We equip training rooms and small workshops with robot cells, and now buy the arms in. We want our own small six-axis industrial arm, with a floor stand and a small gripper, to run from our existing control cabinet.

1. Volume: 1,000 a year.
2. Payload 10 kg at the tool face, tool included, with its centre up to 80 mm out and 100 mm aside. Reach 1,420 mm from the upright axis to the wrist centre.
3. At least 300° of turn about the upright axis. At least 180°/s on the three main axes and 270°/s on the three wrist axes.
4. Return to a taught point within 0.05 mm, always approached from the same side.
5. In training rooms it stands loose on the floor, within 1.7 × 1.7 m. It must not tip at rest in any pose with full load. Only training speeds are used there.
6. For full speed the arm moves to our standard foundation: four M16 bolts on a 260 mm square, and two 10 mm pins, one round and one diamond-shaped, 184 mm apart on a line 152 mm from the centre.
7. Arm, gripper and stand together: 250 kg at most.
8. Tool face to ISO 9409-1-31.5-4-M5.
9. The gripper takes parts 5 to 18 mm wide and up to 0.7 kg.
10. The cabinet draws 2 kW at 230 V. It has six servo channels, rated 7 A at most, and 24 V brake outputs.
11. The load must stay up when power fails.
12. Mechanical limits behind the software limits, on every axis whose overrun would harm castings or cables.
13. Protection to IP54 against dust and coolant splash.
14. A worn wrist must be exchangeable without drawing cables out of the rest of the arm.
15. Works cost of 10,000 euros at most, without the cabinet.

**Design reasoning**

## What the load asks of each axis

The worst pose is the arm stretched level. I start from estimated masses: link arm 22 kg, arm 17 kg, wrist with tilt housing 6.7 kg. The reach splits into 150 mm from A1 to A2, 610 mm of link arm and 660 mm to the wrist centre, which is 1,420 mm. The tool face lies 80 mm further on.

- A2 at rest: 9.81 × (10×1.43 + 22×0.3 + 17×0.7 + 6.7×1.15) ≈ 400 N m.
- A3 at rest: 9.81 × (10×0.82 + 6.7×0.54 + 17×0.09) ≈ 130 N m.
- A4 and A5: the load's centre lies √(160² + 100²) = 189 mm off the axis, so 98 N gives 19 N m.
- A6: 98 N × 0.1 m ≈ 10 N m.
- A1 carries no weight, but swings 10×1.58² + 17×0.85² + 6.7×1.3² + 22×0.45² = 53 kg m², with the column about 54.

## Layout choices

| Choice | Taken | Alternative | Why it loses |
|---|---|---|---|
| Stand | two crossing pairs of steel channels | 10 mm plate, 1.49 m square | 1.49² × 10 × 7.85 = 174 kg; with a 160 kg arm it breaks the 250 kg limit |
| Main drives | offset motor, spur stage, hollow 31:1 reducer | motor straight on the reducer | 5.1 N m × 31 = 158 N m, far below A2's 400, and the motor blocks the cable way |
| Shoulder weight | carried by the drive | spring balancer | 400 N m is within the drive's 560; a balancer only adds pieces and cost |
| A5 and A6 motors | in the wrist, with belts | behind the elbow, with nested shafts | the shafts would fill the hollow A4 axis; both motors in the wrist cost A3 only 0.7 × 9.81 × (0.55 + 0.47) = 7 N m |
| Link arm and beyond | aluminium | ductile iron | about 2.6 times as heavy; each kilogram at the elbow costs A2 6 N m |

## Six drives against their loads

| Axis | Load at rest, N m | Motor × ratio, N m | Reducer, N m | Axis rated / peak, N m | Speed, °/s |
|---|---|---|---|---|---|
| A1 | none | 5.1 × 121 = 618 | 590 | 490 / 1,100 | 220 |
| A2 | 400 | 5.1 × 131 = 668 | 590 | 560 / 1,100 | 210 |
| A3 | 130 | 2.4 × 101 = 242 | 200 | 195 / 400 | 270 |
| A4 | 19 | 0.75 × 80 = 60 | 34 | 34 / 74 | 381 |
| A5 | 19 | 0.48 × 101 = 48 | 28 | 28 / 57 | 311 |
| A6 | 10 | 0.48 × 80 = 38 | 15 | 15 / 29 | 490 |

At peak torque A1 gains 1,100 / 54 ≈ 20 rad/s², before motor inertia. A1 and A2 share one motor and one reducer type, which serves the cost aim. A6 is tightest on speed: 490°/s needs 6,530 rpm of the motor's 6,600.

The reducers' own bearings carry the links. Their moment ratings must be confirmed with the supplier. The link arm's waist is 116 mm wide with walls of about 10 mm, so A2's peak gives 1,100,000 × 58 / 5×10⁶ mm⁴ ≈ 13 MPa, where A356-T6 bears about 60 in fatigue. Stiffness and casting set its walls, not strength.

## Backlash, and where grinding is not worth paying for

The spur stages sit before the reducers, so 31:1 divides their errors. I leave their flanks as hardened and grind only the bores. Each mesh then needs 0.18 mm of backlash. At A1 that is 0.18 / 64.5 / 31 × 1,420 ≈ 0.13 mm at full reach when a point is approached from both sides. The brief's same-side approach keeps most of it out, but A1 has no weight to hold its teeth to one flank.

## A stand that is not bolted down

Rails and legs reach 745 mm from the middle each way. The nearest tipping edge runs diagonally between their ends, 657 mm out. With the loaded arm stretched, the common centre of mass lies about 52 kg m / 231 kg = 0.23 m out, so it stands at rest.

Full speed is another matter. Braking the upright arm at A2's peak also pushes the shoulder with about 1,100 N, as what moves has 40 kg m and 40 kg m² about A2. That gives 1,100 N m + 1,100 N × 0.51 m = 1,660 N m, against 231 × 9.81 × 0.657 = 1,490 N m. Hence the foundation bolts. Before release the cabinet must hold the arm to training speed on the loose stand by a safety-rated limit; whether the existing one can has to be settled.

At the point of tipping over the end of one rail, the whole weight bears there: 2,266 N × 575 mm / 6,100 mm³ = 214 MPa, in steel that yields at 235. The margin is thin and rests on an estimated mass. Only misuse at full speed comes near it, which the safety-rated limit has to rule out. Webs inside the rails carry the legs' walls on to the ties.

## Stopping an axis that overruns

Spring-closed brakes sit in all six motors. A2's holds 9 × 131 = 1,180 N m against 400. The others hold at least three times their loads.

A1 at full speed carries ½ × 54 × 3.84² ≈ 400 J, too much for a small buffer. A soft steel pin of 24 mm bends and is then renewed; its polyurethane sleeve takes knocks at teaching speed. Bent by 28° the pin takes 820 × 0.49 ≈ 400 J, with nothing left for the motor's rotor, so A1's brake must help. A2 has the same pin, A3 one of 16 mm. On A5 a polyurethane cone in the fork's floor stops the nose.

At A2's backward end the weight adds to the motion. The lug meets the pin 44 mm from its root and 132 mm from the axis, so A2 turns a third as far as the pin bends. Bent by 22.5° the pin takes 820 × 0.39 = 320 J, while motion and weight bring ½ × 40 × 3.67² + 400 × 0.13 = 321 J. A2's brake has to take the rotor's share; how soon it must close has to be worked out from the rotor's inertia. A3's pin needs its brake's help against the weight too.

## Cables through turning joints

The harness rises through a 35 mm tube in A1, runs round the column in conduit and enters the link arm on the A2 axis. It then passes A3 in a 24 mm tube. Each joint twists a free length: 760, at least 415, 612 and 430 mm for A1 to A4. The wrist has its own harness, which passes A4 in a 16.6 mm tube and meets the arm's at two plug pairs under a hand hole.

## Materials and processes at 1,000 a year

| Pieces | Material | Process | What it asks of the shape |
|---|---|---|---|
| Base, column | ductile iron | sand cast, milled | 1.5° draft, 3 mm stock |
| Link arm, arm, wrist body, tilt housing | A356, to be hardened to T6 | sand cast over cores, milled | openings that hold the cores, later plugged or covered |
| Spur gears | 16MnCr5 | turned, hobbed, case hardened | run-out for the hob |
| Tool flange, bearing cartridges, centring ring, A1 and A3 tubes | C45 | turned | round forms |
| Wrist shafts | 42CrMo4 | turned, ground | flats for the hubs |
| Stop pins | S355 | turned, left soft | ductile root |
| Stand | S235 | sawn channel, laser-cut plate and webs, welded | plate drilled after welding |
| Panel, hood plate, motor plates, cable holder | S235 | laser; holder bent | one thickness each |
| Gripper bracket | S355 | laser, one bend | holes made after bending |
| Hub covers, A4 motor cup, tube flange | 6061 | turned | seats cut in one chucking |
| Wrist covers | ABS | moulded | draft, 2.5 mm walls |
| Wrist buffer | polyurethane | pressed in a mould | parting under the head |
| Coupling ring, fingers | acetal | turned, milled | open slots |
| Gaskets | foam | die-cut | flat |
| Gauge cartridges | stainless 303 | turned | round form |
| A4 cable tube | 6061 | sawn from drawn tube | one plain length |
| Resolver board | FR4 | etched, placed | flat |

Motors, reducers, belts, pulleys, mitre gears, bearings, seals and the gripper are bought.

## Building it, and taking the wrist off

1. Weld the stand, then drill its plate.
2. Fit reducers and motors to the column, lower it on the base and bolt it from below. Set both on the stand.
3. Add link arm, arm and the A4 drive.
4. Bolt on the wrist body through the opening in its fork's floor, press in the buffer, then fit tilt housing, cartridges and belts.
5. Draw in the harnesses, clamp them in mid-range, close the covers, add grease, fit the gripper, and zero the axes.

For exchange, the wrist's eight M4 screws are reached through a 58 mm side hole and its plugs through the arm's hand hole.

## Check against the brief

1. Volume: met by the processes chosen, which suit 1,000 of each casting and 2,000 wrist covers a year.
2. Reach: met, 1,420 mm. Payload: met by the drives' torque on the estimated masses; the reducers' bearings are still to be confirmed.
3. Turn and speed: met, 340°; 210°/s at the slowest main axis and 311°/s at the slowest wrist axis.
4. Return within 0.05 mm: to be tested; A1's backlash is the risk. If it shows, A1's gears must be ground and paired for less play.
5. Loose stand: met, 1.49 × 1.49 m and stable at rest.
6. Foundation pattern: met, four 18 mm holes on a 260 mm square and two 10 mm pin holes 184 mm apart on a line 152 mm from the centre.
7. Mass: met, estimated at 221 kg.
8. Tool face: met, four M5 on 31.5 mm, a 40 mm spigot, a 20 mm bore and a 5 mm pin hole.
9. Gripper: met for width between flat faces, 2 to 20 mm. Missed for round parts under 6 mm: the fingers close to 2 mm, and each has a hollow 2 mm deep, which must come down to 1 mm. The drive's 70 N and the closing spring's 40 N over two jaws should leave about 50 N each after friction, which at 0.25 holds 2.5 kg at rest; grip in motion is to be tested.
10. Supply: to be tested. The motors' ratings add up to 4.55 kW, so they can't all work at full power together, and the controller must cap their sum. A1's peak torque also takes about 12.5 A for a moment, which its channel must allow. The resolver board needs RS-422 and 24 V, the gripper 24 V and two signals; whether the cabinet has them has to be asked.
11. Power failure: met for the arm, as all six axes have brakes, and for a dry workpiece at rest or at training speed. 0.7 kg needs 0.7 × 9.81 / (2 × 0.25) = 14 N at each jaw, and the gripper's spring keeps at least 20 N there. If coolant brings the friction below 0.17, the part slips. Wide open it pushes with 26 N, which the motor's 35 N less 5 N of friction overcomes. A hard stop from 250 mm/s on the way down leaves 10 / 0.7 − 9.81 = 4.5 m/s² to slow the part, which slides by 0.25² / (2 × 4.5) m, about 7 mm. Missed for a workpiece at full speed: gripper and workpiece weigh about 2 kg, not 10, so A1 then swings only 54 − 8 × 1.58² = 34 kg m². Far out, its brake slows the workpiece at 9 × 121 / 34 × 1.58 = 51 m/s², which takes 35 N, and the spring's grip holds 10 N. A2's and A3's brakes stop it harder still. The firmer grip for this and for wet parts has to be worked out before release.
12. Mechanical limits: fitted on A1, A3, A2's backward end and, unless the gripper is turned back toward the wrist, A5, but not yet shown to hold at full speed. Missed at A2's forward end, where the arm meets the floor or stand before its stop, and on A4 and A6, where only software protects the wires and the gripper's line. The pins' bending, the closing time of A1's, A2's and A3's brakes and the A5 buffer's force are to be tested. Before release A2 and A5 need earlier stops, before the link arm meets floor or stand and before a turned-back gripper meets the wrist; A4 and A6 need fixed stops less than half a turn each way. All four lose travel, and the angles have to be worked out.
13. IP54: to be tested; covers, gear rooms and cable ways have gaskets, O-rings, lip seals or bushes, but the faces under the base and at the A4 drive are bare and must be sealed.
14. Wrist exchange: met; only the wrist's own harness comes out, but its plug housings are fitted inside the arm and must come off there first.
15. Cost: not costed; quotes for castings and bought parts have to be added up before release. Shared main drives, unground flanks and stock channel serve it.

The model doesn't have the changes still called for before release: it has the later stops on A2 and A5, no fixed stops on A4 and A6, 2 mm hollows in the fingers, bare faces under the base and at the A4 drive, and no firmer grip for wet parts or a power failure at full speed.

Three limits stay with the programs, the last two until the stops of point 12 are in. A2's full forward travel would put the elbow 610 × sin 65° = 553 mm below a shoulder that stands 514 mm above the floor, so a workspace limit is needed. It outlasts the new stop, as the 660 mm forearm also reaches the floor from a level link arm. With the forearm straight down, the tool face gets there while the link arm is still 22° above level. The gripper's fingers reach 244 mm from the wrist centre and get there at 40° already, as 660 + 244 − 610 × sin 40° = 512 mm. With the gripper turned back toward the wrist, A5 is kept within 100°. The gripper's outside line must not wind more than once round the wrist.

design.py (build123d, millimetres) builds the pieces and their assembly, and ends with product, the parts list, where each made piece names the folder of its shop programs. Its other words: bodies: what moves as one, the first standing still; joins: how the copies of a body hold; joints: a tree, each at 0 in the pose drawn; stops: copies that meet at the end of a range; couples: gears, screws, belts and cables; order: each copy with the way it comes from, and how far; show: about six seconds of the product at work; yearly: how many are made in a year; spec: the ratings, loads, sizes and flows of such a product; drives: what moves each axis; tools: tool points with their payload; harnesses: wires and cables with their ends, holds and runs, cut to length. Part 1 of 5:

FILE: design.py
"""Six-axis industrial arm, 10 kg payload and 1420 mm reach, with a small gripper, on a stand of steel channels."""
import math
from bisect import bisect
from collections import defaultdict
from functools import cache
from itertools import accumulate
from types import SimpleNamespace as Sizes

from build123d import *


# ---------------------------------------------------------------- axes
SHOULDER_X, SHOULDER_H, LINK_L, ELBOW_RISE, FOREARM_L, FLANGE_X = 150, 450, 610, 20, 660, 80
POSE = {"A1": -16, "A2": -90, "A3": 95, "A4": -90, "A5": 70, "A6": 0}  # as the controller reads them
LIMITS = {"A1": (-170, 170), "A2": (-185, 65), "A3": (-137, 163), "A4": (-185, 185), "A5": (-120, 120), "A6": (-350, 350)}
DRAFT, STOCK = 1.5, 3  # of the castings
SLOPE = math.tan(math.radians(DRAFT))
CAST_ROUND, EDGE_BREAK = 2, 0.4  # edges that a hand meets are rounded in the pattern, or broken where they are cut
PLAY = 0.03  # a spigot is this much under its seat
PITCH = {3: 0.5, 4: 0.7, 5: 0.8, 6: 1, 8: 1.25, 10: 1.5, 12: 1.75, 16: 2}
CLEAR = {3: 3.4, 4: 4.5, 5: 5.5, 6: 6.6, 8: 9, 10: 11, 16: 18}
CAP_HEAD = {3: (5.5, 2.5), 4: (7, 3), 5: (8.5, 4), 6: (10, 5), 8: (13, 6), 10: (16, 8)}  # ISO 4762, class 12.9: head, key
BUTTON_HEAD = {3: (5.7, 2), 4: (7.6, 2.5), 5: (9.5, 3)}  # ISO 7380
STANDOFF_STUD = {3: 4, 4: 8, 6: 10}  # every screw and stud goes in with medium thread locker
GASKET_T, GASKET_GAP = 1.5, 1  # foam, free and fitted
CORD, CORD_GROOVE = 2, (2.65, 1.6)  # O-rings, and the width and depth that squeeze them by a fifth
FINE_CORD, FINE_GROOVE = 1, (1.5, 0.8)  # the same in the wrist


def polar(radius, angle):
    return (radius * math.cos(math.radians(angle)), radius * math.sin(math.radians(angle)))


def bolt_circle(diameter, count, start=0):
    return [polar(diameter / 2, start + 360 * k / count) for k in range(count)]


def corners(width, height, x=0, y=0):
    return [(x + i * width / 2, y + j * height / 2) for i, j in ((1, 1), (-1, 1), (-1, -1), (1, -1))]


# ---------------------------------------------------------------- stand and base
STAND_L, STAND_GAUGE = 1490, 280
CHANNEL_W, CHANNEL_H, CHANNEL_T = 88.9, 44.45, 6.35
LEG_L, TIE_L = (STAND_L - STAND_GAUGE - CHANNEL_W) / 2, STAND_GAUGE - CHANNEL_W
WEB_W, WEB_H, WEB_CORNER = 76, 37, 5  # webs inside the rails carry the legs' walls on to the ties
PLATE_L, PLATE_W, PLATE_T, PLATE_R = 340, 320, 19.05, 10
FOOT_L, FOOT_W, FOOT_T, FOOT_R = 334, 307, 15, 22  # FOOT_T: under the washers
BASE_BOLTS, BASE_DOWELS, DOWEL_D, DOWEL_DEPTH = corners(260, 260), [(152, 92), (152, -92)], 10, 12
DIAMOND_LAND = 2  # the second dowel is a diamond pin, which takes 0.15 of pitch error either way
BASE_R, BASE_H, BASE_WALL = 153, 246, 10
RIB_W, RIB_Y, RIB_FLANK, RIB_BLEND = 72, 154, 50, 10  # a flat rib runs up each side of the drum
BOX_X, BOX_W, BOX_H = -212, 204, 220  # terminal box behind the drum
WELL_R, DECK_LOW, DECK_TOP = 141, 198, 218  # the deck carries the A1 reducer
WINDOW_W, WINDOW_H, WINDOW_Z = 144, 150, 112
PANEL_W, PANEL_H, PANEL_T = 176, 184, 4.76
PANEL_SCREWS = [(x, y) for x in (-80, 80) for y in (-78, 0, 78)]
POWER_SOCKET_Y, POWER_CUTOUT, POWER_SCREWS = -50, (86, 35), (103, 32)  # heavy-duty housing size 16 B
DATA_SOCKET, TOOL_SOCKET, EARTH_STUD = (-40, -12), (0, -12), (44, -12)
BOARD_L, BOARD_W, BOARD_T, BOARD_Y, BOARD_LIFT = 136, 70, 1.6, 37, 10
BOARD_HOLES = [(x, y) for x in (-60, 0, 60) for y in (-30, 30)]
BOARD_POSTS = [(x, y + BOARD_Y) for x, y in BOARD_HOLES]
# An angle under the deck carries the harness clip and the earth bar, with their screws toward the window
HOLDER_X, HOLDER_FOOT_X, HOLDER_W, HOLDER_H, HOLDER_R = -62, -98, 96, 84, 5
HOLDER_SCREWS, HOLDER_CLIP, EARTH_BAR_DROP = [(-84, 28), (-84, -28)], (30, -54), 24
EARTH_BAR, EARTH_WAYS, EARTH_PITCH, EARTH_BAR_SCREWS = (92, 9, 6.5), 12, 6, [(-41, 0), (41, 0)]

# ---------------------------------------------------------------- motors and reducers
LARGE_MOTOR = Sizes(name="Large motor", square=108, length=150, cap=100, cap_l=50, spigot=80, spigot_l=3, pcd=130, screw=8, screw_l=25, flange=12,
                    shaft=19, shaft_l=30, journal=20, shoulder=3, key=6, keyway=2.8, seal=30, grams=7400,
                    sold="AC servo motor 230 V 1.6 kW, 5.1 N m, 7 A, 4800 rpm, 24 V brake 9 N m, resolver, shaft seal")
ELBOW_MOTOR = Sizes(name="Elbow motor", square=80, length=140, cap=78, cap_l=30, spigot=60, spigot_l=3, pcd=90, screw=6, screw_l=20, flange=9,
                    shaft=14, shaft_l=23, journal=15, shoulder=3, key=5, keyway=2.3, seal=24, grams=3500,
                    sold="AC servo motor 230 V 750 W, 2.4 N m, 4 A, 4800 rpm, 24 V brake 4.5 N m, resolver, shaft seal")
MOTOR_SEAL_W = 5  # a radial shaft seal in the spigot, 20x30x5 or 15x24x5, keeps the gear room's grease from bearing and brake
WRIST_MOTOR = Sizes(name="Wrist motor", square=52, length=56, cap=34, cap_l=20, spigot=30, spigot_l=2, pcd=58, screw=3, flange=7,
                    shaft=8, shaft_l=12, journal=10, shoulder=3, key=0, keyway=0, grams=700, sold="AC servo motor 230 V 150 W, 0.48 N m, 1.3 A, 6600 rpm, 24 V brake 0.6 N m, resolver")
ROLL_MOTOR = Sizes(d=72, length=72, spigot=48, pcd=60, rotor=40, bore=34.5, grams=1300,
                   sold="hollow-shaft AC servo motor 230 V 300 W, 0.75 N m, 1.9 A, 5200 rpm, 24 V brake 1 N m, resolver, Oldham shaft end")
SOCKET_RISE, SOCKET_GAUGE, SOCKET_BACK, PLUG_L = 27, 27, 49, 52  # M17 sockets on the exposed motors; their inserts are set to another coding on each axis

LARGE_REDUCER = Sizes(name="Large reducer", flange=196, flange_t=20, body=164, tail=22, out=48, pcd=180, screw=8, screw_l=35,
                      carrier=130, out_pcd=104, out_n=12, out_screw=10, out_l=35, out_thread=19, pin_r=75, pin=6, throw=1.3, cam=24, module=1.25,
                      planet_t=8, sleeve=40, bore=42, pilot=47, wheel_pcd=55, wheel_t=14, room=62, wall=12, tube=(40, 35), seal=52, face_ring=60,
                      grams=12500, sold="two-stage cycloidal reducer, hollow, 31 to 1, 590 N m, bore 42")
ELBOW_REDUCER = Sizes(name="Elbow reducer", flange=144, flange_t=14, body=120, tail=16, out=35, pcd=132, screw=6, screw_l=25,
                      carrier=96, out_pcd=76, out_n=8, out_screw=8, out_l=25, out_thread=13, pin_r=55, pin=4, throw=1, cam=18, module=0.9,
                      planet_t=6, sleeve=32, bore=30, pilot=35, wheel_pcd=43, wheel_t=10, room=48, wall=10, tube=(28, 24), seal=40, face_ring=44,
                      grams=4800, sold="two-stage cycloidal reducer, hollow, 31 to 1, 200 N m, bore 30")
PINS, SUN_TEETH, PLANET_TEETH, CASE_SCREWS = 40, 48, 36, 12
REDUCER_RATIO = 1 + PINS * PLANET_TEETH / SUN_TEETH

# The spur stage in front of each main reducer; angle: where the motor stands; plugs: the side of its sockets
A1_STAGE = Sizes(name="A1", unit=LARGE_REDUCER, motor=LARGE_MOTOR, module=1.5, pinion=22, wheel=86, angle=165, plugs=-90, back=102, hub=32, neck=26)
A2_STAGE = Sizes(name="A2", unit=LARGE_REDUCER, motor=LARGE_MOTOR, module=1, pinion=18, wheel=76, angle=200, plugs=180, back=102, hub=32, neck=15)
A3_STAGE = Sizes(name="A3", unit=ELBOW_REDUCER, motor=ELBOW_MOTOR, module=1.5, pinion=20, wheel=65, angle=200, plugs=-90, back=70, hub=25, neck=25)
PINION_WEB, PINION_GAP = 4, 6
# Off each tooth. The flanks stay as hardened, so a mesh takes 0.25 of radial error: spigots 0.045, two set-ups 0.05, ovality 0.05 and growth 0.08
BACKLASH = 0.09
GROUND_BACKLASH = 0.02  # the same for the ground gears inside the reducers

ROLL_UNIT = Sizes(flange=95, flange_t=8, pcd=84, n=12, body=74, depth=25.5, out=19, length=51.5, bore=21, shaft=26, output=62, out_pcd=46, out_n=8,
                  input=34, ratio=80, sold="sealed strain wave gearbox with its own roller bearing, a through bore and an Oldham input hub, 80 to 1, 34 N m")
TILT_UNIT = Sizes(name="A5 reducer", d=72, pcd=64.5, n=8, start=22.5, output=56, bore=25, cup=50.8, hub=3.5, face_ring=55, ratio=100, grams=640,
                  sold="strain wave reducer, flat unit 20 with crossed roller bearing and output seal, 100 to 1, 28 N m")
NOSE_UNIT = Sizes(name="A6 reducer", d=62, pcd=54.5, n=6, start=30, output=46, bore=14, cup=43.2, hub=2, face_ring=46, ratio=80, grams=450,
                  sold="strain wave reducer, flat unit 17 with crossed roller bearing and output seal, 80 to 1, 15 N m")
FLAT_UNIT_L, FLAT_UNIT_GRIP, FLAT_UNIT_RACE, FLAT_UNIT_SEAL = 24, 19, 14.5, 2
ROLL_PILOT, ROLL_DOWEL = 3, polar(ROLL_UNIT.out_pcd / 2, 180 / ROLL_UNIT.out_n)  # they place the wrist on the A4 output
ROLL_DOWEL_D, ROLL_DOWEL_L, ROLL_DOWEL_DEPTH = 4, 12, 8  # pressed into the bare wrist body; it slides into the output, so no press force passes the bearing
DOG_W, DOG_H, COUPLING_FLOAT = 8, 3, 0.5  # an Oldham ring between A4's rotor and gearbox takes up their offset and length errors

# ---------------------------------------------------------------- links: X along the link, Z along its pitch axis, toward the link arm's side
TABLE_R, TABLE_LOW, TABLE_TOP, TABLE_EAR = 165, 250, 270, -96  # the column's plate; its Y is up
BELL_R, A1_SEAT_Y = 112, 266
DRUM_R, DRUM_END, A2_SEAT_Z = 110, 70, 27
TABLE_CORNER = (78, 155)
COLUMN_NECK_ROWS, COLUMN_NECK_TILT = [(0, -26, 26, -56, 58, 2.6), (50, -46, 40, -52, 58, 3), (110, -68, 66, -44, 60, 3.6), (190, -100, 98, -36, 62, 4)], 57
# End stops: a pressed pin of ductile steel meets a cast lug. Its polyurethane sleeve takes a knock at teaching speed. At full speed and load
# the pin bends at its root, and is then renewed: 820 N m over 28 degrees take A1's 395 J and over 19 degrees A2's 267 J, with 19 kN at the lug;
# 240 N m over 25 degrees take A3's 104 J, with 9 kN. The brakes take what the weight adds. free: from the root to the sleeve; sweep: the slot that it bends in
LARGE_STOP = Sizes(pin="Stop pin", d=24, shank=50, free=40, sweep=72, boss=24)
ELBOW_STOP = Sizes(pin="Elbow stop pin", d=16, shank=32, free=22, sweep=42, boss=18)
BUFFER_BORE, BUFFER_D, BUFFER_H = 16, 22, 20
A1_STOP_R, A1_LUG_L, A1_LUG_T = 125, 44, 19
A2_LUG_R, A2_LUG_ANGLES, A2_LUG_T, A2_LUG_H = 132, (198, -78), 30, 44
A3_STOP_R, A3_LUG_ANGLE, A3_LUG_W, A3_LUG_L = 104, 13, 78, 36
HOSE_CLIPS = [(-58, -136, 0), (92, 112, 112)]  # x, z and heading of the hose on the plate
HOSE_D, LOOP_D = 34, 30  # corrugated conduits at shoulder and elbow
LOOP_BORE, LOOP_R, LOOP_RIB_PITCH = 23, 75, 7
CLIP_T, CLIP_W, TRUNK_D, COLUMN_LEAD_D, LINK_LEAD_D, BRANCH_D, LINE_D, LEAD_D, WRIST_LEAD_D = 2, 15, 18, 17, 15, 10.5, 5, 8, 7  # P-clips and bushes, and the bundles that they grip
LEAD_HOLE_D, LEAD_BORES = 20, [(0, -4), (0, 4)]  # the grommet has a bore for each of the A3 motor's two leads
COLUMN_BUSH_D, COLUMN_BUSH_Y, HOOD_BUSH_D, BUSH_L = 36, 356, 34, 12  # slit rubber bushes close the cable ways

LINK_MID, LINK_CORE_MID = 112, 128
LINK_ROWS = [(-108, -108, 108, 80, 158, (6, 4)), (20, -106, 106, 80, 160, (6, 4)), (120, -78, 78, 89, 174, (6, 3)), (220, -62, 62, 98, 192, (5.5, 2.4)),
             (330, -58, 58, 100, 189, (5.5, 2.4)), (450, -60, 60, 99, 176, (5, 2.4)), (520, -68, 68, 98, 158, (4.5, 2.4)), (572, -77, 77, 97, 130, (4, 2.6)),
             (600, -80, 80, 97, 122, (3, 3)), (690, -80, 80, 97, 121, (3, 3))]
LINK_CORE_ROWS = [(-98, -98, 98, 92, 149, 4.5), (20, -96, 96, 92, 151, 4.5), (120, -68, 68, 101, 165, 4.5), (220, -53, 53, 108, 183, 4.5),
                  (330, -49, 49, 110, 180, 4.5), (450, -51, 51, 109, 167, 4), (515, -52, 52, 109, 150, 3.5)]
LINK_EYES, EYE_D, EYE_Z, EYE_RIM = [(215, 0), (420, 0)], 30, 97, 1.5  # core holes in the inner face
# notch: where the zero notch lies on the lip; A2 is zeroed at -120 and A3 at 120, with the stop pins clear of the gauges
SHOULDER_HUB = Sizes(name="Shoulder", x=0, r=105, wall=18, out=164, opening=128, cover=156, pcd=142, skirt=200, stop=LARGE_STOP, stop_x=A2_LUG_R, notch=-30)
ELBOW_HUB = Sizes(name="Elbow", x=LINK_L, r=78, wall=14, out=124, opening=96, cover=122, pcd=109, skirt=148, stop=ELBOW_STOP, stop_x=LINK_L - A3_STOP_R, notch=150)
LOOP_X, LOOP_Z, GLAND_THREAD, GLAND_H, GLAND_FLOOR = 470, 174, 32, 26, 4  # where the elbow loop leaves the link arm
TOOL_OUTLET, LINE_CLIPS, LINE_Z = (190, -24), [(310, -22), (400, -22)], 194  # the tool line on the outer face
SHOULDER_MARKS, NECK_MARK = (-94, -100, -106), (325, 4)  # cast ribs on the shoulder hub's rim, and a cast pip on the arm's neck
COVER_RIM, COVER_T, COVER_SPIGOT, COVER_GROOVE_Z = 4, 10, 6, -4.4

A3_SEAT_Z, SKIRT_R, SKIRT_END, NECK_X, NECK_R = 60, 82, 90, 341, 54
ARM_ROWS = [(-104, -72, 66, -26, 56, 3.5), (-20, -80, 78, -42, 68, 3.5), (60, -70, 79, -54, 70, 4), (150, -47, 78, -53, 68, 4),
            (240, -36, 76, -53, 59, 3.2), (305, -34.5, 74.5, -54, 54.5, 2.2), (NECK_X + STOCK, -34, 74, -NECK_R, NECK_R, 2)]
HOOD_R, HOOD_X, HOOD_Y = 63, -4, 3
ARM_PADS, ARM_PAD_Y = (14, 178), 84  # two tapped pads for extra loads
WEDGE_H, WEDGE_UPPER, WEDGE_LOWER = 3, [(252, 13), (128, 30), (90, 54), (10, 50)], [(10, -36), (106, -16), (248, 4)]  # raised on the arm's side
LEAD_HOLE_X, LEAD_CLIP_X = 172, 88  # the A3 motor's leads under the arm
HOOD_POSTS, HOOD_BOSS_H, HOOD_POST_L, HOOD_PLATE_T = [(12, 46), (12, -42)], 12, 30, 3.04
CUP_FLANGE, CUP_D, CUP_L, CUP_FLOOR = 4, 78, 40, 6
ROLL_TUBE_D, ROLL_TUBE_WALL, ROLL_TUBE_L = 19.05, 1.2, 150

WRIST_BACK, WRIST_FLANGE_T = NECK_X + 1 - FOREARM_L, 12
WRIST_SEAT_X = NECK_X + CUP_FLANGE + ROLL_UNIT.out - FOREARM_L
WRIST_ROWS = [(WRIST_BACK - STOCK, NECK_R, NECK_R, 2), (-285, 54, 55, 2.2), (-240, 50, 58, 3.4), (-180, 47, 60, 4.6), (-60, 45.5, 60, 5), (45, 45, 60, 5)]
WRIST_PADS = [(-204, 51, 50, 24), (-243, 53.5, 38, 34)]  # x, top, length and width of the stepped pad on its side
FORK_GAP, FORK_FLOOR, CHEEK_Z, BAY_Z = 37, -68, 48, 43  # raw inner face, floor, cover face and belt bay of the fork
FORK_FLOOR_Y, FORK_FLOOR_T = 36.5, 14  # where the floor's slopes begin, and its thickness
BAY_W, BAY_BACK, MOTOR_WINDOW = 64, -238, 58
WRIST_COVER_R, WRIST_COVER_BACK, WRIST_COVER_H, WRIST_COVER_T = 41, -245, 14, 2.5
WRIST_COVER_GATE_X = -112
WRIST_COVER_SCREWS = [(x, y) for x in (-4, -76, -148, -220) for y in (-35.5, 35.5)]
ACCESS_D = 58  # way for the driver to the A4 screws
# A5's end stop closes that way in the fork's floor; the nose meets its cone just past either limit
WRIST_BUFFER = Sizes(d=68, rim=7, top_d=40, height=15, shank=9, oversize=1, lead=2, edge=1)
BELT_PITCH, BELT_W, PULLEY_TEETH, PULLEY_W, PULLEY_HUB, PULLEY_S = 3, 9, 24, 12.5, 9.5, 46
BELT_TEETH = {"A5": 100, "A6": 150}
BELT_SPAN = {axis: (teeth - PULLEY_TEETH) * BELT_PITCH / 2 for axis, teeth in BELT_TEETH.items()}
MOTOR_PLATE_L, MOTOR_PLATE_W, MOTOR_PLATE_T, MOTOR_PLATE_SCREWS = 90, 56, 3.04, corners(72, 40)

BARREL_R, BARREL_Z, NOSE_R, NOSE_X = 42, 34, 34.5, 66  # the barrel's ends and the nose are machined, and pass the raw cheeks by 3 and 2.5
NOSE_NECK_R, NOSE_STOCK, TRUNNION_D = 32, 2, 44
TRUNNION_S, NOSE_SEAT_X, GEAR_ROOM_D, CHEEK_WAY_R = 35, 44, 42, 47  # S: distance from the wrist centre along a shaft
SHAFT_S, BEARING_S, SHAFT_D, SHAFT_FLAT, SHAFT_WAY = (8.2, 55.3), (22.5, 35.5), 8, 3.5, 16.5  # each hub ends 0.2 past its shaft
SMALL_BEARING, THIN_BEARING, CIRCLIP_GROOVE, SHAFT_SEAL = (8, 19, 6), (40, 52, 7), (20, 1.1), (10, 19, 7)  # 698, 6808, DIN 472 and a lip seal
JOURNAL_D, BEARING_SEAT_D = SMALL_BEARING[0] + 0.005, SMALL_BEARING[1] + 0.01  # k5 and H7: only the turning ring is tight
FORK_BALL_D, FORK_SEAT_D = 3, THIN_BEARING[1] + 0.01  # H7: the fork bearing's outer ring floats, since the A5 reducer's roller bearing locates the tilt housing
WAVE_Z, SHAFT_THREAD_L, END_WASHER_T = (0.5, 9.5), 8, 1
CARTRIDGE_D, CARTRIDGE_LIP_S, CARTRIDGE_RING_S, CARTRIDGE_SCREWS = 25, 43.2, 29, bolt_circle(31, 4, 45)
TILT_SCREWS = bolt_circle(50, 8, 22.5)
MITRE_TEETH, MITRE_FACE, MITRE_HUB_S = 20, 4, 19.5  # module 1
MITRE_SHIM = 0.5  # picked to the measured mounting distance
A5_GAUGE, A6_ZERO, FLANGE_RING = (-28, 22), (-NOSE_UNIT.pcd / 2, 0), 19  # A6 is zeroed by a pin through the flange into its reducer's case
TOOL_SPIGOT, TOOL_BORE, TOOL_SCREWS, TOOL_PIN = 40, 20, bolt_circle(31.5, 4, 45), (-15.75, 0)  # ISO 9409-1-31.5-4-M5
FLANGE_SCREWS = [polar(15, gap + side) for gap in (-90, 0, 90) for side in (-15, 15)]
FLANGE_T = FLANGE_X - NOSE_SEAT_X - FLAT_UNIT_L

BRACKET_W, BRACKET_T, BRACKET_R, BRACKET_DROP, BRACKET_L, BRACKET_BORE = 44, 6.35, 11, 42, 86, 16
GRIPPER_W, GRIPPER_T, GRIPPER_H, GRIPPER_OUT, GRIPPER_SCREWS = 66, 36, 96, 50, corners(44, 22)
GRIPPER_PLUG_L, GRIPPER_COVER_SCREW = 30, 76
JAW_X, JAW_W, JAW_TRAVEL, JAW_PINION_R = 20, 10, (-4, 5), 5
FINGER_W, FINGER_T, FINGER_H, FINGER_SCREWS = 30, 34, 40, [(0, -7), (0, 7)]

# Seats of the three main reducers in their housings; z looks toward the output.
A1_SEAT = Plane((0, A1_SEAT_Y, 0), x_dir=(1, 0, 0), z_dir=(0, -1, 0))
A2_SEAT = Plane((SHOULDER_X, SHOULDER_H, A2_SEAT_Z))
A3_SEAT = Plane((0, 0, A3_SEAT_Z))
PANEL_SEAT = Plane((BOX_X, 0, WINDOW_Z), x_dir=(0, -1, 0), z_dir=(-1, 0, 0))
UP = (Align.CENTER, Align.CENTER, Align.MIN)
DOWN = (Align.CENTER, Align.CENTER, Align.MAX)


# ---------------------------------------------------------------- sculpted bodies
def section(x, y0, y1, z0, z1, n, mid, slope, side):
    """The outline across X at x: y0 to y1 wide at height mid, z0 to z1 high. n: 2 an ellipse, 3 full, 6 nearly square; (above, below) if they differ. Both halves lean in from mid by slope, the draft."""
    y, half, edges = (y0 + y1) / 2, (y1 - y0) / 2, []
    for high, power in zip((z1 - mid, z0 - mid), n if isinstance(n, tuple) else (n, n)):
        if abs(high) < 1e-6:
            edges.append(Edge.make_line((x, y1, mid), (x, y0, mid)))
            continue
        lean = min(slope * abs(high), 0.6 * half)
        turns = [k * math.pi / 400 for k in range(401)]
        rise = [abs(math.sin(t)) ** (2 / power) if 0 < k < 400 else 0 for k, t in enumerate(turns)]
        fine = [Vector(x, y + (half - lean * r) * math.copysign(abs(math.cos(t)) ** (2 / power), math.cos(t)), mid + high * r) for t, r in zip(turns, rise)]
        run = [0, *accumulate((b - a).length for a, b in zip(fine, fine[1:]))]
        spots = [(bisect(run, s := run[-1] * k / 12) - 1, s) for k in range(1, 12)]
        points = [fine[0], *(fine[i] + (fine[i + 1] - fine[i]) * ((s - run[i]) / (run[i + 1] - run[i])) for i, s in spots), fine[-1]]
        ways = [Vector(0, -lean, way * high).normalized() * (run[-1] / 12) for way in (1, -1)]
        edges.append(Edge.make_spline(points, ways, parameters=list(range(13)), scale=False))
    return Wire([edges[side < 0], Edge.make_line((x, y0, mid), (x, y1, mid))] if side else edges)


def rounded(s, depth, how):
    """Rows that close the end s over depth: a "dome", a barrel about "y" or "z" (which narrows at its tip, for draft), or "flat" with an edge of that radius."""
    x, y0, y1, z0, z1, n, mid = s
    y, out = (y0 + y1) / 2, []
    for f in (0.12, 0.2, 0.3, 0.4, 0.5, 0.6, 0.7, 0.8, 0.87, 0.93, 0.97, 0.99, 1):
        fy, fz = {"dome": (f, f), "y": (1, f), "z": (f, 1 - (1 - f) ** 4 * 1.3), "flat": (1, 1)}[how]
        edge = abs(depth) * (1 - f) * (how == "flat")
        out.append((x + depth * (1 - math.sqrt(1 - f * f)), y + (y0 - y) * fy + edge, y + (y1 - y) * fy - edge, mid + (z0 - mid) * fz + edge, mid + (z1 - mid) * fz - edge, n, mid))
    return out


def even(rows):
    """Rows at even steps, on curves that pass through the given ones and never overshoot them: a loft through uneven sections bulges."""
    flat = [(*r[:5], *(r[5] if isinstance(r[5], tuple) else (r[5], r[5])), r[6]) for r in rows]
    steps = [math.hypot(b[0] - a[0], max(abs(v - u) for u, v in zip(a[1:5], b[1:5]))) for a, b in zip(flat, flat[1:])]
    rates = [[(v - u) / h for u, v in zip(a, b)] for a, b, h in zip(flat, flat[1:], steps)]
    slopes = [rates[0], *([2 * p * q / (p + q) if p * q > 0 else 0 for p, q in zip(a, b)] for a, b in zip(rates, rates[1:])), rates[-1]]
    out, count = [], min(max(round(sum(steps) / 15), 20), 40)
    for i in range(count):
        s, k = i * sum(steps) / (count - 1), 0
        while k < len(steps) - 1 and s > steps[k]:
            s, k = s - steps[k], k + 1
        t, h = s / steps[k], steps[k]
        r = [(1 + 2 * t) * (1 - t) ** 2 * a + t * (1 - t) ** 2 * h * p + t * t * (3 - 2 * t) * b + t * t * (t - 1) * h * q for a, b, p, q in zip(flat[k], flat[k + 1], slopes[k], slopes[k + 1])]
        out.append((*r[:5], (r[5], r[6]), r[7]))
    return out


def laid(rows, wall, start, end, past):
    rows = [(*r[:5], r[5] if len(r) > 5 else 2.5, r[6] if len(r) > 6 else (r[3] + r[4]) / 2) for r in rows]
    if wall:
        slope = lambda k, i: (rows[min(k + 1, len(rows) - 1)][i] - rows[max(k - 1, 0)][i]) / (rows[min(k + 1, len(rows) - 1)][0] - rows[max(k - 1, 0)][0])
        rows = [(r[0], *(r[i] + wall * math.hypot(1, slope(k, i)) * (1 if i % 2 else -1) for i in range(1, 5)), *r[5:]) for k, r in enumerate(rows)]
    for way, how in ((1, start), (-1, end)):
        first, rest = (rows[0], rows[1:]) if way > 0 else (rows[-1], rows[-2::-1])
        first = (first[0] + way * (wall if how else -past * bool(wall)), *first[1:])
        rows = ((rounded(first, way * max(how[0] - wall, 1), how[1]) if how else [first]) + rest)[::way]
    return even(rows)


def body(rows, wall=0.0, start=None, end=None, side=0, past=1.0, draft=1.5, at=Plane.XY):
    """A smooth solid along X through rows (x, y0, y1, z0, z1, n, mid); n and mid may be left off; mid = z0 (a flat bottom) is for solid bodies with square or dome ends only.
    start, end: (depth, "dome", "y", "z" or "flat") closes that end inside the first or last x, round or with an edge radius, and the next row lies further in than depth; None cuts it square and leaves it open.
    With wall: the room inside, which runs past an open end. side: 1 or -1 gives only what lies above or below mid; a room then reaches 1 past it, so that a half shell is the one less the other. at: where X, Y and Z lie."""
    rows = [(*r[:6], r[6] - side * bool(wall)) for r in laid(rows, wall, start, end, past)]
    near = [(rows[max(k - 1, 0)], rows[min(k + 1, len(rows) - 1)]) for k in range(len(rows))]
    steep = [min(math.hypot(1, max(abs(b[1] - a[1]), abs(b[2] - a[2])) / (b[0] - a[0])), 4) for a, b in near]
    return Solid.make_loft([at * section(*r, math.tan(math.radians(draft)) * s, side) for r, s in zip(rows, steep)])


# ---------------------------------------------------------------- sketches and features that many pieces share
def facing(side, x=0, y=0, z=0):
    """A work plane through a point that looks along "+X", "-Y" and so on."""
    normal = [int(side[0] + "1") * (side[1] == axis) for axis in "XYZ"]
    return Plane((x, y, z), x_dir=(0, 1, 0) if side[1] == "X" else (1, 0, 0), z_dir=normal)


def turned(profile, plane=Plane.XY):
    """The solid of a half section, given as (radius, height), about the plane's normal."""
    with BuildPart(mode=Mode.PRIVATE) as solid:
        with BuildSketch(Plane.XZ):
            Polygon(*profile, align=None)
        revolve(axis=Axis.Z)
    return solid.part.solid() if plane == Plane.XY else solid.part.solid().moved(plane.location)


def ring(inner, outer, low, high, plane=Plane.XY):
    return turned([(inner / 2, low), (outer / 2, low), (outer / 2, high), (inner / 2, high)], plane)


def round_ends(solid, heights, radius):
    return solid.fillet(radius, [rim for z in heights for rim in solid.edges().filter_by_position(Axis.Z, z - 0.01, z + 0.01)]).solid() if radius else solid


def boss(x, y, radius, parting, *ends, edge=0):
    """A round cast boss along Z with draft away from the parting. edge: the radius round its ends."""
    heights = sorted({parting, *ends})
    flank = [(radius - SLOPE * abs(z - parting), z) for z in heights]
    return round_ends(turned([(0, heights[0]), *flank, (0, heights[-1])], Plane((x, y, 0))), ends, edge)


def pad(x, y, width, height, radius, parting, *ends, turn=0, edge=0):
    """A cast pad with round corners along Z, with draft away from the parting. edge: the radius round its ends."""
    with BuildPart(mode=Mode.PRIVATE) as solid:
        for z in sorted({parting, *ends}):
            less = SLOPE * abs(z - parting)
            with BuildSketch(Plane((x, y, z))):
                RectangleRounded(width - 2 * less, height - 2 * less, radius - less, rotation=turn)
        loft(ruled=True)
    return round_ends(solid.part.solid(), ends, edge)


def hole(kind, name, plane, spots, d, depth, stock=0, core=0, lead=0, pitch=0):
    """A round machined feature: depth below the plane, stock of metal above it, the diameter that is already open, the lead-in chamfer."""
    return Sizes(kind=kind, name=name, plane=plane, spots=spots, d=d, depth=depth, stock=stock, core=core, lead=lead, pitch=pitch)


def recess(name, plane, d, depth=0, stock=0, core=0, spots=((0, 0),), lead=0):
    return hole("recess", name, plane, spots, d, depth, stock, core, lead)


def seat(name, plane, d, depth, core=0, spots=((0, 0),), lead=0.5):
    return hole("seat", name, plane, spots, d, depth, 0, core, lead)


def lead_in(name, plane, d, core=0):
    """The chamfered mouth of a seat that is bored from its other end."""
    return hole("recess", name, plane, [(0, 0)], d, 1, 0, core, 0.5)


def spigot(name, plane, d, depth, rough):
    """A round that is left standing, as what lies between it and the rough diameter is milled away."""
    return hole("spigot", name, plane, [(0, 0)], d, depth, core=rough)


def drilled(name, plane, spots, d, depth, stock=0):
    return hole("drill", name, plane, spots, d, depth, stock)


def reamed(name, plane, spots, d, depth, stock=0):
    return hole("ream", name, plane, spots, d, depth, stock)


def tapped(name, plane, spots, d, depth, pitch=0):
    return hole("tap", name, plane, spots, d, depth, pitch=pitch or PITCH[d])


def flat(name, plane, width, height, radius, stock, kind="face"):
    """A face that is milled flat all over, or a "pocket" with walls."""
    return Sizes(kind=kind, name=name, plane=plane, width=width, height=height, radius=radius, stock=stock)


def tap_drill(cut):
    """Diameter and depth of the hole that is drilled for a thread."""
    return round(cut.d - cut.pitch + 0.01, 1), cut.depth + 2 * cut.pitch


def machine(cuts):
    """Takes machined features out of the part that is being built."""
    tools = []
    for cut in cuts:
        if cut.kind in ("face", "pocket"):
            with BuildSketch(cut.plane, mode=Mode.PRIVATE) as outline:
                RectangleRounded(cut.width, cut.height, cut.radius)
            tools.append(Solid.extrude(outline.sketch.face(), cut.plane.z_dir * cut.stock))
            continue
        if cut.kind == "spigot":
            tools.append(ring(cut.d, cut.core, -cut.depth, 0, cut.plane))
            continue
        r = cut.d / 2
        mouth = [(r + cut.lead, 0), (r, -cut.lead)] if cut.lead else [(r, cut.stock)]
        floor = [(r, -cut.depth), (0, -cut.depth)]
        if cut.kind == "tap":
            core, deep = tap_drill(cut)
            floor = [(r, -cut.depth), (core / 2, -cut.depth), (core / 2, -deep), (0, -deep)]
        tool = turned([(0, cut.stock), *mouth, *floor])
        tools += [tool.moved(cut.plane.location * Pos(x, y)) for x, y in cut.spots]
    add(tools, mode=Mode.SUBTRACT)


def steps(start, *runs, edge=0.5, inside=False):
    """One side of a turned half section: from start through runs of (diameter, end), with a chamfer on each outer corner."""
    way, points = -1 if inside else 1, []
    for k, (d, end) in enumerate(runs):
        before, after = (way * (d - runs[n][0]) / 2 if 0 <= n < len(runs) else math.inf for n in (k - 1, k + 1))
        points += [(d / 2 - way * edge, start), (d / 2, start + edge)] if before > edge > 0 else [(d / 2, start)]
        points += [(d / 2, end - edge), (d / 2 - way * edge, end)] if after > edge > 0 else [(d / 2, end)]
        start = end
    return points


def half_section(shape):
    """The sketch of a turned shape, to be revolved about Z."""
    bore = shape.bore or [(0, shape.outer[0][1]), (0, shape.outer[-1][1])]
    with BuildSketch(Plane.XZ, mode=Mode.PRIVATE) as half:
        Polygon(*shape.outer, *bore[::-1], align=None)
    return half.sketch


def gear_outline(module, teeth, backlash=BACKLASH, turn=0):
    """An involute spur gear of 20 degrees, with a tooth on +X unless it is turned."""
    pitch_r, pressure = module * teeth / 2, math.radians(20)
    base_r, root_r, tip_r = pitch_r * math.cos(pressure), pitch_r - 1.25 * module, pitch_r + module
    start_r = max(base_r, root_r)

    def half_angle(r):
        roll = math.acos(min(base_r / r, 1))
        return math.degrees((module * math.pi / 2 - backlash) / (2 * pitch_r) + math.tan(pressure) - pressure - math.tan(roll) + roll)

    radii = [start_r + (tip_r - start_r) * f for f in (0, 0.2, 0.55, 1)]
    edges = []
    for k in range(teeth):
        middle, step = turn + 360 * k / teeth, 360 / teeth
        for side in (-1, 1):
            flank = [Vector(polar(r, middle + side * half_angle(r))) for r in radii]
            edges.append(Edge.make_spline(flank))
            if start_r > root_r:
                edges.append(Edge.make_line(polar(root_r, middle + side * half_angle(start_r)), flank[0]))
        tip, root = half_angle(tip_r), half_angle(start_r)
        edges.append(Edge.make_three_point_arc(*(polar(tip_r, middle + a) for a in (-tip, 0, tip))))
        edges.append(Edge.make_three_point_arc(*(polar(root_r, middle + a) for a in (root, step / 2, step - root))))
    return Face(Wire(edges))


def motor_spot(stage):
    return polar(stage.module * (stage.pinion + stage.wheel) / 2, stage.angle)


def motor_seat(stage, reducer_seat):
    """The face that the motor of a main axis is bolted to; z looks out of the housing."""
    return Plane(reducer_seat.location * Pos(*motor_spot(stage), -stage.back) * Rot(180, 0, 0))


def case_screws(unit):
    return bolt_circle(unit.pcd, CASE_SCREWS)


def carrier_screws(unit):
    return bolt_circle(unit.out_pcd, unit.out_n, 180 / unit.out_n)


def gear_room(unit, skirt_d, skirt_l, plane):
    """The cored room for a main reducer and its spur stage, with stock on the seats."""
    r = unit.body / 2 - STOCK
    return turned([(0, -unit.room), (r - 8, -unit.room), (r - 1.5, 6 - unit.room), (r, STOCK), (skirt_d / 2 - STOCK - 1, STOCK),
                   (skirt_d / 2 - STOCK, skirt_l + 8), (0, skirt_l + 8)], plane)


def gear_room_cuts(stage, plane, skirt_d, skirt_l):
    """Seats and threads for the reducer and the motor of a main axis. The reducer's seat is bored on past its planet gears."""
    unit, motor, back = stage.unit, stage.motor, motor_seat(stage, plane)
    way = stage.module * (stage.pinion + 2)
    return [recess(f"{stage.name} flange recess", plane, skirt_d, stock=skirt_l, core=unit.body - 4 * STOCK),
            seat(f"{stage.name} reducer seat", plane, unit.body, unit.tail + unit.planet_t + 3, core=unit.body - 4 * STOCK, lead=1),
            tapped(f"{stage.name} case threads", plane, case_screws(unit), unit.screw, unit.screw_l - unit.flange_t + 2),
            flat(f"{stage.name} motor face", back, motor.square + 12, motor.square + 12, 4, STOCK + 2),
            recess(f"{stage.name} pinion way", back, max(way, stage.hub) + 6, stage.back - unit.sleeve + 8),
            seat(f"{stage.name} motor seat", back, motor.spigot, motor.spigot_l + 1, core=stage.hub),
            tapped(f"{stage.name} motor threads", back, bolt_circle(motor.pcd, 4, 45), motor.screw, 2 * motor.screw + 1)]


def stop_hole(stop, root):
    return reamed(f"{stop.pin} hole", root, [(0, 0)], stop.d, stop.shank + 0.5)


def stop_slot(stop, root):
    return flat(f"{stop.pin} slot", root, stop.d + 4, stop.sweep, 8, stop.free, "pocket")


def tube_seal_cuts(stage, plane):
    floor = plane.offset(-stage.unit.room)
    return [seat(f"{stage.name} seal seat", floor, stage.unit.seal, 7),
            recess(f"{stage.name} tube way", floor.offset(-7), stage.unit.tube[0] + 2, stage.unit.wall)]


# ---------------------------------------------------------------- base
def base_plan(inset, back):
    """The drum with the terminal box behind it, seen from above."""
    with BuildSketch(mode=Mode.PRIVATE) as plan:
        Circle(BASE_R - inset)
        Rectangle(-back, BOX_W - 2 * inset, align=(Align.MAX, Align.CENTER))
        fillet(plan.vertices().group_by(Axis.X)[1], 24 + inset)
        fillet(plan.vertices().group_by(Axis.X)[0], 8)
        if inset < BASE_WALL:
            with Locations(*(Rot(0, 0, turn) * Pos(0, RIB_Y - inset) for turn in (0, 180))):
                Trapezoid(RIB_W + 48 / math.tan(math.radians(RIB_FLANK)), 24, RIB_FLANK, align=(Align.CENTER, Align.MAX))
            fillet([corner for corner in plan.vertices() if abs(corner.X) < RIB_W], RIB_BLEND)
    return plan.sketch.face()


def base_loft(inset, back, low, high):
    return Solid.make_loft([base_plan(inset + SLOPE * z * 0.7, back + SLOPE * z * 0.7).outer_wire().moved(Pos(0, 0, z)) for z in (low, high)], ruled=True)


@cache
def base_skin():
    with BuildPart() as skin:
        add(base_loft(0, BOX_X - 2 * STOCK, -STOCK, BASE_H))
        with BuildSketch(Plane.XZ):  # the box's roof falls toward the panel
            Polygon((-BASE_R, BASE_H), (BOX_X - 10, BOX_H - 4), (BOX_X - 10, BASE_H), align=None)
        extrude(amount=BOX_W, both=True, mode=Mode.SUBTRACT)
        fillet(skin.edges().filter_by_position(Axis.Z, BOX_H + 5, BASE_H + 1), CAST_ROUND / 2)
        add(pad(0, 0, FOOT_L, FOOT_W + 2, FOOT_R, -STOCK, FOOT_T + 4, edge=CAST_ROUND))
        add(turned([(0, DECK_TOP + 2 * STOCK), (84, DECK_TOP + 2 * STOCK), (90, DECK_TOP), (WELL_R - 4, DECK_TOP), (WELL_R, DECK_TOP + 3),
                    (WELL_R + 1, BASE_H), (0, BASE_H)]), mode=Mode.SUBTRACT)
        add(pad(A1_STOP_R, 0, A1_LUG_L, A1_LUG_T, 4, DECK_TOP - 2, BASE_H))
    return skin.part.solid()


@cache
def base_core():
    with BuildPart() as core:
        add(base_loft(BASE_WALL, BOX_X + 12, 12, DECK_LOW + 6))
        fillet(core.edges().group_by(Axis.Z)[-1] + core.edges().group_by(Axis.Z)[0], 5)
        add(turned([(0, DECK_LOW - STOCK), (90, DECK_LOW - STOCK), (110, DECK_LOW + 7), (0, DECK_LOW + 7)]), mode=Mode.SUBTRACT)
        add(boss(0, 0, 128, -STOCK, 14))
        with BuildSketch(PANEL_SEAT.offset(10)):
            RectangleRounded(WINDOW_W, WINDOW_H, 6)
        extrude(amount=-30)
    return core.part.solid()


BASE_EARTH = (-40, -72)
A1_GAUGE = polar(145, -120)


def base_cuts():
    unit, under, deck = LARGE_REDUCER, facing("-Z", z=DECK_LOW), facing("+Z", z=DECK_TOP + STOCK)
    foot = facing("+Z", z=FOOT_T)
    return [recess("deck", deck, 180, stock=STOCK + 1),
            seat("carrier seat", deck, unit.carrier, STOCK),
            seat("cable tube seat", deck.offset(-STOCK), unit.tube[0], DECK_TOP - DECK_LOW + STOCK + 1),
            drilled("carrier screw holes", deck.offset(-STOCK), carrier_screws(unit), CLEAR[unit.out_screw], DECK_TOP - DECK_LOW + STOCK + 1),
            recess("bolt seats", foot, 34, stock=5, spots=BASE_BOLTS),
            drilled("bolt holes", foot, BASE_BOLTS, CLEAR[16], FOOT_T + STOCK + 1),
            drilled("zero notch", facing("+Z", z=BASE_H), [A1_GAUGE], 3, 2),
            flat("mounting face", facing("-Z", x=-25), FOOT_L + 60, FOOT_W + 10, 4, STOCK),
            reamed("dowel holes", facing("-Z"), BASE_DOWELS, DOWEL_D + PLAY, DOWEL_DEPTH + 0.5),
            recess("underside of the deck", under, 196, stock=STOCK + 1, core=unit.tube[0]),
            tapped("holder and earth threads", under, [*HOLDER_SCREWS, BASE_EARTH], 6, 13),
            flat("panel face", PANEL_SEAT, BOX_W + 4, BASE_H, 4, 2 * STOCK + 1),
            tapped("panel threads", PANEL_SEAT, PANEL_SCREWS, 5, 9)]


def make_base():
    with BuildPart() as base:
        add(base_skin())
        add(base_core(), mode=Mode.SUBTRACT)
        machine(base_cuts())
    return base.part


# ---------------------------------------------------------------- rotating column
BELL_TOP = A1_SEAT_Y + LARGE_REDUCER.room + LARGE_REDUCER.wall
DRUM_FACE = A2_SEAT_Z - LARGE_REDUCER.room - LARGE_REDUCER.wall
DRUM_PLUGS = [polar(66, 62), polar(66, -48)]
BELL_PLUGS = [(-6, -66), (-40, 58)]
COLUMN_CLIP = (19, 62)
COLUMN_BUSH_SEAT = facing("+Y", y=COLUMN_BUSH_Y)
# Three M8 threads in the plate hold the column on the mill. Before it is wired, eye bolts in the two side ones and in the drum lift it level with its drives
PLATE_THREADS, DRUM_EYE_SEAT = [polar(150, angle) for angle in (90, 205, 270)], facing("+Y", SHOULDER_X, SHOULDER_H + DRUM_R - 4, -8)
COLUMN_EARTH = facing("+Y", -16, BELL_TOP + 5, -68)
A1_STOP_ROOT = facing("-Y", -A1_STOP_R, TABLE_LOW + LARGE_STOP.free)
EAR_FACE, EAR_THREADS = facing("-Z", 0, (TABLE_LOW + TABLE_TOP) / 2, -TABLE_R - 0.5), [(-70, 0), (-30, 0)]  # tapped for the holder of a supply line


def clip_screw(d):
    """From the middle of a P-clip's loop to its screw."""
    return d / 2 + 9


def hose_clip_place(x, z, heading):
    return facing("+Y", x, TABLE_TOP, z).location * Rot(0, 0, -90 - heading)

@cache
def column_skin():
    with BuildPart() as skin:
        with BuildSketch(facing("+Y", y=TABLE_LOW - 10)) as plate:
            Circle(TABLE_R)
            Polygon((TABLE_CORNER[0] + 10, 100), TABLE_CORNER, (10, TABLE_R + 0.5), (TABLE_EAR, TABLE_R), (TABLE_EAR - 22, 100), align=None)
            fillet(plate.vertices().sort_by_distance(TABLE_CORNER)[0], 6)
            fillet(plate.vertices().sort_by_distance((TABLE_EAR, TABLE_R))[0], 12)
        extrude(amount=40)
        with BuildSketch(Plane.YZ):  # both faces of the plate have draft from the parting
            rise = SLOPE * TABLE_R * 0.7
            Polygon((TABLE_LOW - 2, -TABLE_R - 1), (TABLE_TOP, -TABLE_R - 1), (TABLE_TOP + rise, 0), (TABLE_TOP, TABLE_R + 1),
                    (TABLE_LOW - 2, TABLE_R + 1), (TABLE_LOW - 2 - rise, 0), align=None)
        extrude(amount=TABLE_R + 1, both=True, mode=Mode.INTERSECT)
        fillet(skin.edges().filter_by_position(Axis.Y, TABLE_TOP, TABLE_TOP + rise - 0.1), CAST_ROUND)
        with BuildSketch() as bell:
            Polygon((0, TABLE_LOW + 4), (BELL_R, TABLE_LOW + 4), (BELL_R - 4, A1_SEAT_Y + 30), (92, A1_SEAT_Y + 42), (90, BELL_TOP), (0, BELL_TOP + 3), align=None)
            fillet([v for v in bell.vertices() if v.X > 1 and v.Y > A1_SEAT_Y], 12)
        revolve(axis=Axis.Y)
        with BuildSketch(Plane.XZ.shift_origin((0, 0, 0)).offset(-SHOULDER_H)) as drum:
            with Locations((SHOULDER_X, 0)):
                Polygon((0, DRUM_FACE), (0, DRUM_END + STOCK), (2 - DRUM_R, DRUM_END + STOCK), (-DRUM_R, 0), (8 - DRUM_R, DRUM_FACE), align=None)
            fillet(drum.vertices().group_by(Axis.Y)[0].sort_by(Axis.X)[0], 22)
        revolve(axis=Axis((SHOULDER_X, SHOULDER_H, 0), (0, 0, 1)))
        add(body([(*row, 0) for row in COLUMN_NECK_ROWS], at=Plane(Pos(40, TABLE_TOP + 10, 0) * Rot(0, 0, COLUMN_NECK_TILT))))
        x, z = motor_spot(A1_STAGE)
        top, side = A1_SEAT_Y + A1_STAGE.back + STOCK, LARGE_MOTOR.square + 6
        add(pad(x, top - 34, side, 70, 6, 0, z - side / 2, z + side / 2, edge=CAST_ROUND))
        add(pad(x - 12, TABLE_TOP + 17, 56, 50, 6, 0, z - 33, z + 33, edge=CAST_ROUND))  # walls in the pinion's way under the motor
        tall, half = LARGE_STOP.free + LARGE_STOP.shank + 6, LARGE_STOP.sweep / 2 + 7
        add(pad(-A1_STOP_R, TABLE_LOW + 6 + tall / 2, 2 * LARGE_STOP.boss, tall, 6, 0, -half, half, edge=CAST_ROUND))  # holds the stop pin and its slot
        add(pad(COLUMN_EARTH.origin.X, BELL_TOP, 24, 16, 4, 0, COLUMN_EARTH.origin.Z - 11))
        add(turned([(0, -22), (COLUMN_BUSH_D / 2 + 9, -22), (COLUMN_BUSH_D / 2 + 9, -0.2), (0, 0.4)], COLUMN_BUSH_SEAT))
        x, y = motor_spot(A2_STAGE)
        add(pad(SHOULDER_X + x, SHOULDER_H + y, side + 6, side + 6, 16, 0, A2_SEAT_Z - A2_STAGE.back - STOCK))
        for angle in A2_LUG_ANGLES:
            x, y = polar(A2_LUG_R - 14, angle)
            add(pad(SHOULDER_X + x, SHOULDER_H + y, 52, A2_LUG_T, 6, 0, -STOCK, A2_LUG_H, turn=angle, edge=CAST_ROUND))
        for x, y in DRUM_PLUGS:
            add(boss(SHOULDER_X + x, SHOULDER_H + y, 12, DRUM_FACE + 6, DRUM_FACE - 6, edge=CAST_ROUND))
    return skin.part.solid()


def column_cores():
    return [gear_room(LARGE_REDUCER, SHOULDER_HUB.skirt, A1_SEAT_Y - TABLE_LOW, A1_SEAT), gear_room(LARGE_REDUCER, SHOULDER_HUB.skirt, DRUM_END - A2_SEAT_Z, A2_SEAT)]


def gauge_cuts(name, plane, depth):
    return [recess(f"{name} gauge seat", plane, 14, stock=5), tapped(f"{name} gauge thread", plane, [(0, 0)], 8, depth, pitch=1)]


A1_GAUGE_SEAT = facing("+Y", A1_GAUGE[0], TABLE_TOP, -A1_GAUGE[1])
A2_GAUGE_SEAT = facing("+Y", SHOULDER_X, SHOULDER_H + DRUM_R - 3, DRUM_END - 9)
BELL_SEAT = facing("+Y", y=BELL_TOP)
DRUM_PLUG_SEAT = Plane((SHOULDER_X, SHOULDER_H, DRUM_FACE - 4), x_dir=(1, 0, 0), z_dir=(0, 0, -1))


def column_cuts():
    under, through, drum_plugs = facing("-Y", y=TABLE_LOW), TABLE_TOP - TABLE_LOW + 6, [(x, -y) for x, y in DRUM_PLUGS]
    cuts = [flat("underside", under, 2 * TABLE_R + 4, 2 * TABLE_R + 4, 4, 2 * STOCK),
            *gear_room_cuts(A1_STAGE, A1_SEAT, SHOULDER_HUB.skirt, A1_SEAT_Y - TABLE_LOW), *tube_seal_cuts(A1_STAGE, A1_SEAT),
            stop_slot(LARGE_STOP, A1_STOP_ROOT), stop_hole(LARGE_STOP, A1_STOP_ROOT),
            recess("bush seat", facing("-Y", y=BELL_TOP + 7), COLUMN_BUSH_D, COLUMN_BUSH_Y - BELL_TOP - 5),
            recess("drum rim", A2_SEAT.offset(DRUM_END - A2_SEAT_Z), 2 * DRUM_R + 2, stock=STOCK + 1, core=SHOULDER_HUB.skirt - 4 * STOCK),
            *gear_room_cuts(A2_STAGE, A2_SEAT, SHOULDER_HUB.skirt, DRUM_END - A2_SEAT_Z),
            recess("A1 plug and clip seats", BELL_SEAT, 17, stock=STOCK, spots=[*BELL_PLUGS, COLUMN_CLIP]),
            tapped("A1 grease ports", BELL_SEAT, BELL_PLUGS, 10, 14, pitch=1),
            tapped("clip thread", BELL_SEAT, [COLUMN_CLIP], 6, 14),
            recess("A2 plug seats", DRUM_PLUG_SEAT.offset(2), 17, 2, spots=drum_plugs, lead=EDGE_BREAK),
            tapped("A2 grease ports", DRUM_PLUG_SEAT, drum_plugs, 10, 18, pitch=1),
            recess("A1 gauge seat", A1_GAUGE_SEAT, 14, stock=5), tapped("A1 gauge thread", under, [(A1_GAUGE[0], -A1_GAUGE[1])], 8, through, pitch=1),
            tapped("plate threads", under, PLATE_THREADS, 8, through), *gauge_cuts("A2", A2_GAUGE_SEAT, 12),
            recess("drum eye seat", DRUM_EYE_SEAT, 22, stock=6), tapped("drum eye thread", DRUM_EYE_SEAT, [(0, 0)], 8, 15),
            recess("earth seat", COLUMN_EARTH, 26, stock=STOCK + 1), tapped("earth thread", COLUMN_EARTH, [(0, 0)], 6, 11),
            tapped("ear threads", EAR_FACE, EAR_THREADS, 8, 12)]
    for clip in HOSE_CLIPS:
        at = hose_clip_place(*clip)
        cuts += [flat("hose clip seat", Plane(at * Pos(10, 0)), 48, 20, 6, STOCK + 1, "pocket"),
                 tapped("hose clip thread", Plane(at), [(clip_screw(HOSE_D), 0)], 6, 12)]
    return cuts


def make_column():
    with BuildPart() as column:
        add(column_skin())
        add(column_cores(), mode=Mode.SUBTRACT)
        machine(column_cuts())
    return column.part


# ---------------------------------------------------------------- link arm
LINK_HUBS = [(SHOULDER_HUB, LARGE_REDUCER, A2_SEAT_Z + LARGE_REDUCER.out), (ELBOW_HUB, ELBOW_REDUCER, A3_SEAT_Z + ELBOW_REDUCER.out)]
LINK_STOPS = [facing("-Z", hub.stop_x, 0, lug + 4 + hub.stop.free) for hub, lug in ((SHOULDER_HUB, A2_LUG_H), (ELBOW_HUB, SKIRT_END - 1))]  # the pins' roots
LINK_EARTH = facing("-Z", *LINK_EYES[1], 160)  # the earth screw is reached through the upper core hole


def lip_height(unit):
    """The hub's lip reaches into the skirt round the reducer, to just above the case screws."""
    return unit.out - unit.flange_t - unit.screw - 2


@cache
def link_skin():
    with BuildPart() as skin:
        add(body([(*row, LINK_MID) for row in LINK_ROWS], start=(108, "z"), end=(80, "z")))
        for hub, unit, face in LINK_HUBS:
            lip, low = hub.skirt / 2 - 2, face - lip_height(unit)
            add(turned([(0, face - 2 * STOCK), (unit.body / 2 - 1, face - 2 * STOCK), (unit.body / 2, low), (lip - 0.5, low), (lip, face - 2),
                        (hub.r - 2.5, face - 2), (hub.r - 1.5, face - 1), (hub.r, LINK_MID - 1), (hub.cover / 2 + 2, LINK_MID - 1), (hub.cover / 2 + 0.5, hub.out + STOCK),
                        (0, hub.out + STOCK)], Plane((hub.x, 0, 0))))
        add(boss(SHOULDER_HUB.stop_x, 0, LARGE_STOP.boss, LINK_MID - 2, LINK_STOPS[0].origin.Z - 2))
        add([boss(*polar(SHOULDER_HUB.r - 0.5, angle), 3, LINK_MID - 2, DRUM_END + 14) for angle in SHOULDER_MARKS])
        add([boss(x, y, EYE_D / 2 + 7, LINK_CORE_MID, EYE_Z - EYE_RIM, edge=CAST_ROUND) for x, y in LINK_EYES])
        add(boss(LOOP_X, 0, 24, LINK_CORE_MID, LOOP_Z + 2))
        add(boss(*TOOL_OUTLET, 15, LINK_CORE_MID, LINE_Z + 2))
        add([boss(x, y, 9.5, LINK_CORE_MID, LINE_Z + 2) for x, y in LINE_CLIPS])
        add(boss(LINK_L, 0, ELBOW_HUB.opening / 2 - 2, ELBOW_HUB.out + 20, LINK_MID + 0.5), mode=Mode.SUBTRACT)
    return skin.part.solid()


@cache
def link_core():
    hub, unit, face = LINK_HUBS[0]
    with BuildPart() as core:
        add(body([(*row, LINK_CORE_MID) for row in LINK_CORE_ROWS], start=(98, "z"), end=(10, "flat")))
        add(turned([(0, face), (hub.r + 20, face), (hub.r + 10, face + hub.wall + STOCK), (0, face + hub.wall + STOCK)]), mode=Mode.SUBTRACT)
        add(boss(*LINK_EYES[1], 9, LINE_Z, LINK_EARTH.origin.Z - 2), mode=Mode.SUBTRACT)
        add(boss(hub.stop_x, 0, LARGE_STOP.boss, LINK_CORE_MID, face, LINE_Z), mode=Mode.SUBTRACT)  # posts from wall to wall hold the stop pins' shanks
        add(pad(ELBOW_HUB.stop_x, 0, 2 * ELBOW_STOP.boss, ELBOW_STOP.sweep + 16, 8, LINK_CORE_MID, face, LINE_Z), mode=Mode.SUBTRACT)
        add([boss(0, 0, hub.opening / 2 - 2, LINK_CORE_MID, hub.out + 30), *(boss(x, y, EYE_D / 2 - 1, LINK_CORE_MID, EYE_Z - 25) for x, y in LINK_EYES)])
    return core.part.solid()
